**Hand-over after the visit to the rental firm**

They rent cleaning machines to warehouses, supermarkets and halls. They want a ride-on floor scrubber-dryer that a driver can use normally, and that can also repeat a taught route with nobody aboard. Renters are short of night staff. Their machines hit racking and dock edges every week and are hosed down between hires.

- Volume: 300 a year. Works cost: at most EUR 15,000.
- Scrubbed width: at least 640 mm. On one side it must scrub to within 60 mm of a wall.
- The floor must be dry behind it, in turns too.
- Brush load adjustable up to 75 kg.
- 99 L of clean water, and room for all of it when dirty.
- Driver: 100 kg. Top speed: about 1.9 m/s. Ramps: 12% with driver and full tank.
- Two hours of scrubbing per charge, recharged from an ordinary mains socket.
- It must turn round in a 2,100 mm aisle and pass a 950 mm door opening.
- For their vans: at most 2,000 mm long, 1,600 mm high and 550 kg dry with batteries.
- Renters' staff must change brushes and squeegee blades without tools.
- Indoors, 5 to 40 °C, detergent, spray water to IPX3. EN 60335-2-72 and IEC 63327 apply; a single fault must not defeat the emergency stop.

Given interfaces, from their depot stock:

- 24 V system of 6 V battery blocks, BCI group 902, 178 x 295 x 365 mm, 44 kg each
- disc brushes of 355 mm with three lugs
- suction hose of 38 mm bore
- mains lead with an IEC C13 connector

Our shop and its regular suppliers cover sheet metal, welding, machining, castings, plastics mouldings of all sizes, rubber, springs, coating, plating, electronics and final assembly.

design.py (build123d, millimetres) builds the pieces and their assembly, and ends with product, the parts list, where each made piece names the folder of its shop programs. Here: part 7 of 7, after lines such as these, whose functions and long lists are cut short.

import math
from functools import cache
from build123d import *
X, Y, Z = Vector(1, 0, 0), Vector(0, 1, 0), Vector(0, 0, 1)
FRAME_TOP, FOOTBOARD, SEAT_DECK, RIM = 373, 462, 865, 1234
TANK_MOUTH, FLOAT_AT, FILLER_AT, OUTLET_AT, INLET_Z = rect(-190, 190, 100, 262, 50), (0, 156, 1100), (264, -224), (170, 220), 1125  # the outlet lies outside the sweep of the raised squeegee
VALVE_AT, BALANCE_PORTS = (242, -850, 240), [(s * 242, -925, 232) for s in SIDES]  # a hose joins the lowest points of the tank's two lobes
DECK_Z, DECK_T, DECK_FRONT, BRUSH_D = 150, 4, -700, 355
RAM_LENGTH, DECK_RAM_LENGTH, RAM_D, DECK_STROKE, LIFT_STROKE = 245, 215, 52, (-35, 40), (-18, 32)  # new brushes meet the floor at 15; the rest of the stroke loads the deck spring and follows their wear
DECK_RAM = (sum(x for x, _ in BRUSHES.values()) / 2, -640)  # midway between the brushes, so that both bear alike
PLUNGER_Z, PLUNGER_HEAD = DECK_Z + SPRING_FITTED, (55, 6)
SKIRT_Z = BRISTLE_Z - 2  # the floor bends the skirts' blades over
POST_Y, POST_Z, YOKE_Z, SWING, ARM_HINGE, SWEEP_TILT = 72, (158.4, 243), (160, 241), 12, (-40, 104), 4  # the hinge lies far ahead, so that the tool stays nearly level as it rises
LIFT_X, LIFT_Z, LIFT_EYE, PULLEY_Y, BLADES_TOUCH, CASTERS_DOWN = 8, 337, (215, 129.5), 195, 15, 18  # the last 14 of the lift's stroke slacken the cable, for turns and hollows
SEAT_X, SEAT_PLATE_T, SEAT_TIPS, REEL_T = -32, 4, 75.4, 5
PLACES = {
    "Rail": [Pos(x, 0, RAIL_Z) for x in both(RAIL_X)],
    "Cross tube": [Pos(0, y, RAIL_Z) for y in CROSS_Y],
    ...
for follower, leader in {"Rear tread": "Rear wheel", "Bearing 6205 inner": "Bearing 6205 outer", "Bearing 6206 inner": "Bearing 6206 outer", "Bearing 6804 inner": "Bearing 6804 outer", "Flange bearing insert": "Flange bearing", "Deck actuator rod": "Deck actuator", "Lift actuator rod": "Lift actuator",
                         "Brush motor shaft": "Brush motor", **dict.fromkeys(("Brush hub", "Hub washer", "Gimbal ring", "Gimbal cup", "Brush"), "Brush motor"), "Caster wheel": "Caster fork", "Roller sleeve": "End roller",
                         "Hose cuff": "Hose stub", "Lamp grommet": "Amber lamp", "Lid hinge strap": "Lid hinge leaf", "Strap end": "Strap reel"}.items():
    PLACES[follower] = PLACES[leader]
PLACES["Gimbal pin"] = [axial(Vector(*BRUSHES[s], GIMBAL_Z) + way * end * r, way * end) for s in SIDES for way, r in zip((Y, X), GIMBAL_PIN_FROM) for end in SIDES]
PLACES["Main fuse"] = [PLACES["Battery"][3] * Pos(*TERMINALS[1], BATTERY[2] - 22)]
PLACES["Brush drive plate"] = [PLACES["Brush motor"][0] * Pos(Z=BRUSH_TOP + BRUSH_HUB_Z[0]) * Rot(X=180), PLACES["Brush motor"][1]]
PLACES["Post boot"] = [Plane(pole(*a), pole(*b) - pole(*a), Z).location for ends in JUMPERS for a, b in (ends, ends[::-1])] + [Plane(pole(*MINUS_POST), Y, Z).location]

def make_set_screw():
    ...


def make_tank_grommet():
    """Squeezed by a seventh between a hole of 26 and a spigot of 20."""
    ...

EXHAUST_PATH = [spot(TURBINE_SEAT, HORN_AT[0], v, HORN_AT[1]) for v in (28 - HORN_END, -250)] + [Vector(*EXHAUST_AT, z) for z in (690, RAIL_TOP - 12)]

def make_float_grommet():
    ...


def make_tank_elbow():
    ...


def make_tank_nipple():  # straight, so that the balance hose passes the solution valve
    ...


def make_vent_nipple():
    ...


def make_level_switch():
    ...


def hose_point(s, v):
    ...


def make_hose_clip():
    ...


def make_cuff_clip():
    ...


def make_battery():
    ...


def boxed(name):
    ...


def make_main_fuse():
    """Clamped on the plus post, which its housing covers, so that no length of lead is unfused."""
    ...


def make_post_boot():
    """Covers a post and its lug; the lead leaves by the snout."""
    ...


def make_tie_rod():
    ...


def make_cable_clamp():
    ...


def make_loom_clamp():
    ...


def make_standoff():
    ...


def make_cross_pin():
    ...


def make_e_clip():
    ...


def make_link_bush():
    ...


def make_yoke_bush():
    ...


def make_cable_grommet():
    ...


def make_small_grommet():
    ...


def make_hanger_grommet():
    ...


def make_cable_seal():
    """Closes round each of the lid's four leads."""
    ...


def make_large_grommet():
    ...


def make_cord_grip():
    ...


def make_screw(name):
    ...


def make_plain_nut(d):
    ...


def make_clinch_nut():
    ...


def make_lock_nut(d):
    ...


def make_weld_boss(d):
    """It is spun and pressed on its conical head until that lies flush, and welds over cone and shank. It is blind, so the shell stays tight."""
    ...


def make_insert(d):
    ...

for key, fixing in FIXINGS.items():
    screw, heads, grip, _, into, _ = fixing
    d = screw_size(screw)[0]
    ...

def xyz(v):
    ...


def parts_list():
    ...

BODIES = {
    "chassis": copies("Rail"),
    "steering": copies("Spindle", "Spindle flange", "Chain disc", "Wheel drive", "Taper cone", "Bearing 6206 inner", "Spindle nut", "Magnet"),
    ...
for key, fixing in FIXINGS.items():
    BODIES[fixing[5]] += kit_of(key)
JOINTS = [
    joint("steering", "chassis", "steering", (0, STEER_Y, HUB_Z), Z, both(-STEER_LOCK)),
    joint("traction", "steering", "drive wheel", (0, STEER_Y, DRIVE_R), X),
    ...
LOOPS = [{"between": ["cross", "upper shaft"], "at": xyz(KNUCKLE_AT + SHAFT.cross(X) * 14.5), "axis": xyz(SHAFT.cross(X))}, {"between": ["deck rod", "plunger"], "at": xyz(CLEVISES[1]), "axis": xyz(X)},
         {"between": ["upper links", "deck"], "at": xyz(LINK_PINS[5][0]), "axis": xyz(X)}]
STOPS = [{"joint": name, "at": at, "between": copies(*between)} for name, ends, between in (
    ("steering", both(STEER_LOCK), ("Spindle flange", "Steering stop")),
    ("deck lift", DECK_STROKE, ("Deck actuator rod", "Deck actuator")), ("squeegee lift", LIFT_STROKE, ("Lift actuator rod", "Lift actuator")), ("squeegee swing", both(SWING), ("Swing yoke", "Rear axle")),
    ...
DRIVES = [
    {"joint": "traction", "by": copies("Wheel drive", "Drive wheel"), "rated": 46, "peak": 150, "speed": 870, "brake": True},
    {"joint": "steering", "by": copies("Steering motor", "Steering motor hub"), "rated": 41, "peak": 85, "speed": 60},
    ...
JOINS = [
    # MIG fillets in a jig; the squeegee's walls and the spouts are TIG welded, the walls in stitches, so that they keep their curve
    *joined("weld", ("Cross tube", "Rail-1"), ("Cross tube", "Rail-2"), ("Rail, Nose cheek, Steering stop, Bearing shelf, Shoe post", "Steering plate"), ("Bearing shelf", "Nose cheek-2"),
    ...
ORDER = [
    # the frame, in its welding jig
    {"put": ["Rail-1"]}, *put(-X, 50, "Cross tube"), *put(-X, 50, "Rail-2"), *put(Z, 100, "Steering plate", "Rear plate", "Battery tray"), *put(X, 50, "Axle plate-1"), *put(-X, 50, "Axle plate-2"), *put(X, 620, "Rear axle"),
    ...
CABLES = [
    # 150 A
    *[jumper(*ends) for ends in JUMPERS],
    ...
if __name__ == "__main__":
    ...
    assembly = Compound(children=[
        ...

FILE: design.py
        *[at * piece for piece in [make_float_grommet()] for at in PLACES["Float grommet"]],  # Float grommet
        *[at * piece for piece in [make_tank_elbow()] for at in PLACES["Tank elbow"]],  # Tank elbow
        *[at * piece for piece in [make_tank_nipple()] for at in PLACES["Tank nipple"]],  # Tank nipple
        *[at * piece for piece in [make_vent_nipple()] for at in PLACES["Vent nipple"]],  # Vent nipple
        *[at * piece for piece in [make_level_switch()] for at in PLACES["Level switch"]],  # Level switch
        *[at * piece for piece in [make_hose_clip()] for at in PLACES["Hose clip"]],  # Hose clip
        *[at * piece for piece in [make_cuff_clip()] for at in PLACES["Cuff clip"]],  # Cuff clip
        *[at * piece for piece in [make_battery()] for at in PLACES["Battery"]],  # Battery
        *[at * piece for piece in [boxed("Drive controller")] for at in PLACES["Drive controller"]],  # Drive controller
        *[at * piece for piece in [boxed("Contactor")] for at in PLACES["Contactor"]],  # Contactor
        *[at * piece for piece in [make_main_fuse()] for at in PLACES["Main fuse"]],  # Main fuse
        *[at * piece for piece in [make_post_boot()] for at in PLACES["Post boot"]],  # Post boot
        *[at * piece for piece in [boxed("Battery plug")] for at in PLACES["Battery plug"]],  # Battery plug
        *[at * piece for piece in [boxed("Key relay")] for at in PLACES["Key relay"]],  # Key relay
        *[at * piece for piece in [boxed("Horn")] for at in PLACES["Horn"]],  # Horn
        *[at * piece for piece in [make_tie_rod()] for at in PLACES["Tie rod"]],  # Tie rod
        *[at * piece for piece in [make_lock_nut(10)] for at in PLACES["Rod nut"]],  # Rod nut
        *[at * piece for piece in [make_plain_nut(10)] for at in PLACES["Weld nut"]],  # Weld nut
        *[at * piece for piece in [make_cable_clamp()] for at in PLACES["Cable clamp"]],  # Cable clamp
        *[at * piece for piece in [make_loom_clamp()] for at in PLACES["Loom clamp"]],  # Loom clamp
        *[at * piece for piece in [boxed("Brush controller")] for at in PLACES["Brush controller"]],  # Brush controller
        *[at * piece for piece in [boxed("Mains inlet")] for at in PLACES["Mains inlet"]],  # Mains inlet
        *[at * piece for piece in [boxed("Charger")] for at in PLACES["Charger"]],  # Charger
        *[at * piece for piece in [boxed("Dosing pump")] for at in PLACES["Dosing pump"]],  # Dosing pump
        *[at * piece for piece in [boxed("Detergent bottle")] for at in PLACES["Detergent bottle"]],  # Detergent bottle
        *[at * piece for piece in [boxed("Navigation computer")] for at in PLACES["Navigation computer"]],  # Navigation computer
        *[at * piece for piece in [boxed("Steering driver")] for at in PLACES["Steering driver"]],  # Steering driver
        *[at * piece for piece in [boxed("DC converter")] for at in PLACES["DC converter"]],  # DC converter
        *[at * piece for piece in [make_cable_grommet()] for at in PLACES["Cable grommet"]],  # Cable grommet
        *[at * piece for piece in [make_small_grommet()] for at in PLACES["Small grommet"]],  # Small grommet
        *[at * piece for piece in [make_hanger_grommet()] for at in PLACES["Hanger grommet"]],  # Hanger grommet
        *[at * piece for piece in [make_cable_seal()] for at in PLACES["Cable seal"]],  # Cable seal
        *[at * piece for piece in [make_large_grommet()] for at in PLACES["Large grommet"]],  # Large grommet
        *[at * piece for piece in [make_tank_grommet()] for at in PLACES["Tank grommet"]],  # Tank grommet
        *[at * piece for piece in [make_cord_grip()] for at in PLACES["Cord grip"]],  # Cord grip
        *[at * piece for piece in [make_screw("Shoulder screw M5x10")] for at in PLACES["Shoulder screw M5x10"]],  # Shoulder screw M5x10
        *[at * piece for piece in [make_screw("Ring screw M5x8")] for at in PLACES["Ring screw M5x8"]],  # Ring screw M5x8
        *[at * piece for piece in [make_screw("Thumb screw M5x10")] for at in PLACES["Thumb screw M5x10"]],  # Thumb screw M5x10
        *[at * piece for piece in [make_plain_nut(5)] for at in PLACES["Plain nut"]],  # Plain nut
        *[at * piece for piece in [make_clinch_nut()] for at in PLACES["Clinch nut"]],  # Clinch nut
        *[at * piece for piece in [make_standoff()] for at in PLACES["Standoff"]],  # Standoff
        *[at * piece for piece in [make_cross_pin()] for at in PLACES["Cross pin"]],  # Cross pin
        *[at * piece for piece in [make_e_clip()] for at in PLACES["E clip"]],  # E clip
        *[at * piece for piece in [make_set_screw()] for at in PLACES["Set screw"]],  # Set screw
        *[at * piece for piece in [make_link_bush()] for at in PLACES["Link bush"]],  # Link bush
        *[at * piece for piece in [make_yoke_bush()] for at in PLACES["Yoke bush"]],  # Yoke bush
        *[at * piece for piece in [make_screw("Bolt M8x20")] for at in PLACES["Bolt M8x20"]],  # Bolt M8x20
        *[at * piece for piece in [make_screw("Bolt M10x30")] for at in PLACES["Bolt M10x30"]],  # Bolt M10x30
        *[at * piece for piece in [make_screw("Bolt M10x20")] for at in PLACES["Bolt M10x20"]],  # Bolt M10x20
        *[at * piece for piece in [make_screw("Button screw M5x8")] for at in PLACES["Button screw M5x8"]],  # Button screw M5x8
        *[at * piece for piece in [make_screw("Cap screw M3x8")] for at in PLACES["Cap screw M3x8"]],  # Cap screw M3x8
        *[at * piece for piece in [make_screw("Button screw M6x16")] for at in PLACES["Button screw M6x16"]],  # Button screw M6x16
        *[at * piece for piece in [make_screw("Bolt M6x25")] for at in PLACES["Bolt M6x25"]],  # Bolt M6x25
        *[at * piece for piece in [make_lock_nut(6)] for at in PLACES["Lock nut M6"]],  # Lock nut M6
        *[at * piece for piece in [make_screw("Bolt M8x12")] for at in PLACES["Bolt M8x12"]],  # Bolt M8x12
        *[at * piece for piece in [make_lock_nut(8)] for at in PLACES["Lock nut M8"]],  # Lock nut M8
        *[at * piece for piece in [make_screw("Button screw M5x12")] for at in PLACES["Button screw M5x12"]],  # Button screw M5x12
        *[at * piece for piece in [make_screw("Bolt M8x130")] for at in PLACES["Bolt M8x130"]],  # Bolt M8x130
        *[at * piece for piece in [make_screw("Bolt M8x25")] for at in PLACES["Bolt M8x25"]],  # Bolt M8x25
        *[at * piece for piece in [make_screw("Button screw M5x16")] for at in PLACES["Button screw M5x16"]],  # Button screw M5x16
        *[at * piece for piece in [make_lock_nut(5)] for at in PLACES["Lock nut M5"]],  # Lock nut M5
        *[at * piece for piece in [make_screw("Button screw M4x10")] for at in PLACES["Button screw M4x10"]],  # Button screw M4x10
        *[at * piece for piece in [make_screw("Bolt M8x35")] for at in PLACES["Bolt M8x35"]],  # Bolt M8x35
        *[at * piece for piece in [make_screw("Button screw M8x55")] for at in PLACES["Button screw M8x55"]],  # Button screw M8x55
        *[at * piece for piece in [make_screw("Bolt M8x30")] for at in PLACES["Bolt M8x30"]],  # Bolt M8x30
        *[at * piece for piece in [make_insert(8)] for at in PLACES["Insert M8"]],  # Insert M8
        *[at * piece for piece in [make_insert(6)] for at in PLACES["Insert M6"]],  # Insert M6
        *[at * piece for piece in [make_screw("Button screw M4x8")] for at in PLACES["Button screw M4x8"]],  # Button screw M4x8
        *[at * piece for piece in [make_insert(4)] for at in PLACES["Insert M4"]],  # Insert M4
        *[at * piece for piece in [make_insert(5)] for at in PLACES["Insert M5"]],  # Insert M5
        *[at * piece for piece in [make_weld_boss(5)] for at in PLACES["Weld boss M5"]],  # Weld boss M5
        *[at * piece for piece in [make_weld_boss(6)] for at in PLACES["Weld boss M6"]],  # Weld boss M6
        *[at * piece for piece in [make_weld_boss(8)] for at in PLACES["Weld boss M8"]],  # Weld boss M8
        *[at * piece for piece in [make_screw("Button screw M5x10")] for at in PLACES["Button screw M5x10"]],  # Button screw M5x10
        *[at * piece for piece in [make_screw("Button screw M5x6")] for at in PLACES["Button screw M5x6"]],  # Button screw M5x6
        *[at * piece for piece in [make_screw("Button screw M3x5")] for at in PLACES["Button screw M3x5"]],  # Button screw M3x5
    ])
    product = {
        "name": "Autonomous ride-on floor scrubber",
        "yearly": 300,
        "pieces": parts_list(),
        "bodies": BODIES,
        "joins": JOINS,
        "joints": JOINTS,
        "loops": LOOPS,
        "stops": STOPS,
        "couples": [{"follows": "lower shaft", "drive": "steering", "between": ["Pinion-1", "Chain disc-1"], "belt": "Chain-1"},
                    {"follows": "squeegee", "drive": "squeegee lift", "ratio": -SWEEP_TILT / CASTERS_DOWN, "cable": True}],  # on the floor the cable is slack, and the squeegee bears by its weight
        "drives": DRIVES,
        "springs": [{"copy": "Deck spring-1", "from": ["deck", [*DECK_RAM, DECK_Z]], "to": ["plunger", [*DECK_RAM, PLUNGER_Z]]}],
        "rolls": {"along": [0, -1, 0], "wheels": [["traction", "Drive wheel-1"], ["left wheel", "Rear tread-1"], ["right wheel", "Rear tread-2"]], "driven_by": "traction"},
        "tools": [{"on": "Solution tank-1", "at": [0, -300, 600], "payload_kg": 99}, {"on": "Seat-1", "at": [SEAT_X, -480, 1130], "payload_kg": 100}],
        "carries": [{"on": ["Seat-1"], "newtons": 1000}],
        "cables": CABLES,
        "order": ORDER,
        "show": [{"move": {"deck lift": SKIRT_Z, "deck float": 0, "squeegee lift": BLADES_TOUCH}, "seconds": 0.8},
                 {"move": {"deck lift": SKIRT_Z + 20, "deck float": 20}, "seconds": 0.6},
                 {"move": {"traction": 360, "left brush": -1080, "right brush": 1080}, "seconds": 2, "steady": True},
                 {"move": {"steering": 50, "squeegee swing": -8, "left brush": -1620, "right brush": 1620}, "seconds": 1},
                 {"move": {"steering": -50, "squeegee swing": 8, "left brush": -2160, "right brush": 2160}, "seconds": 1.2},
                 {"move": {"steering": 0, "squeegee swing": 0, "deck lift": DECK_STROKE[0], "deck float": 0, "squeegee lift": LIFT_STROKE[0]}, "seconds": 1}],
        "spec": {"size": [1695, None, 1400], "grams": 450000, "volts": 24, "ip": 3,
                 "flows": [{"of": "water", "bar": 0.06, "in": [*FILLER_AT, SEAT_DECK - 20], "out": xyz(Vector(VALVE_AT) - X * 10), "bore": 12},
                           {"of": "air", "in": xyz(hose_point(-1, 350)), "out": xyz(EXHAUST_PATH[-1] + Z * 10), "bore": 32}]},
    }
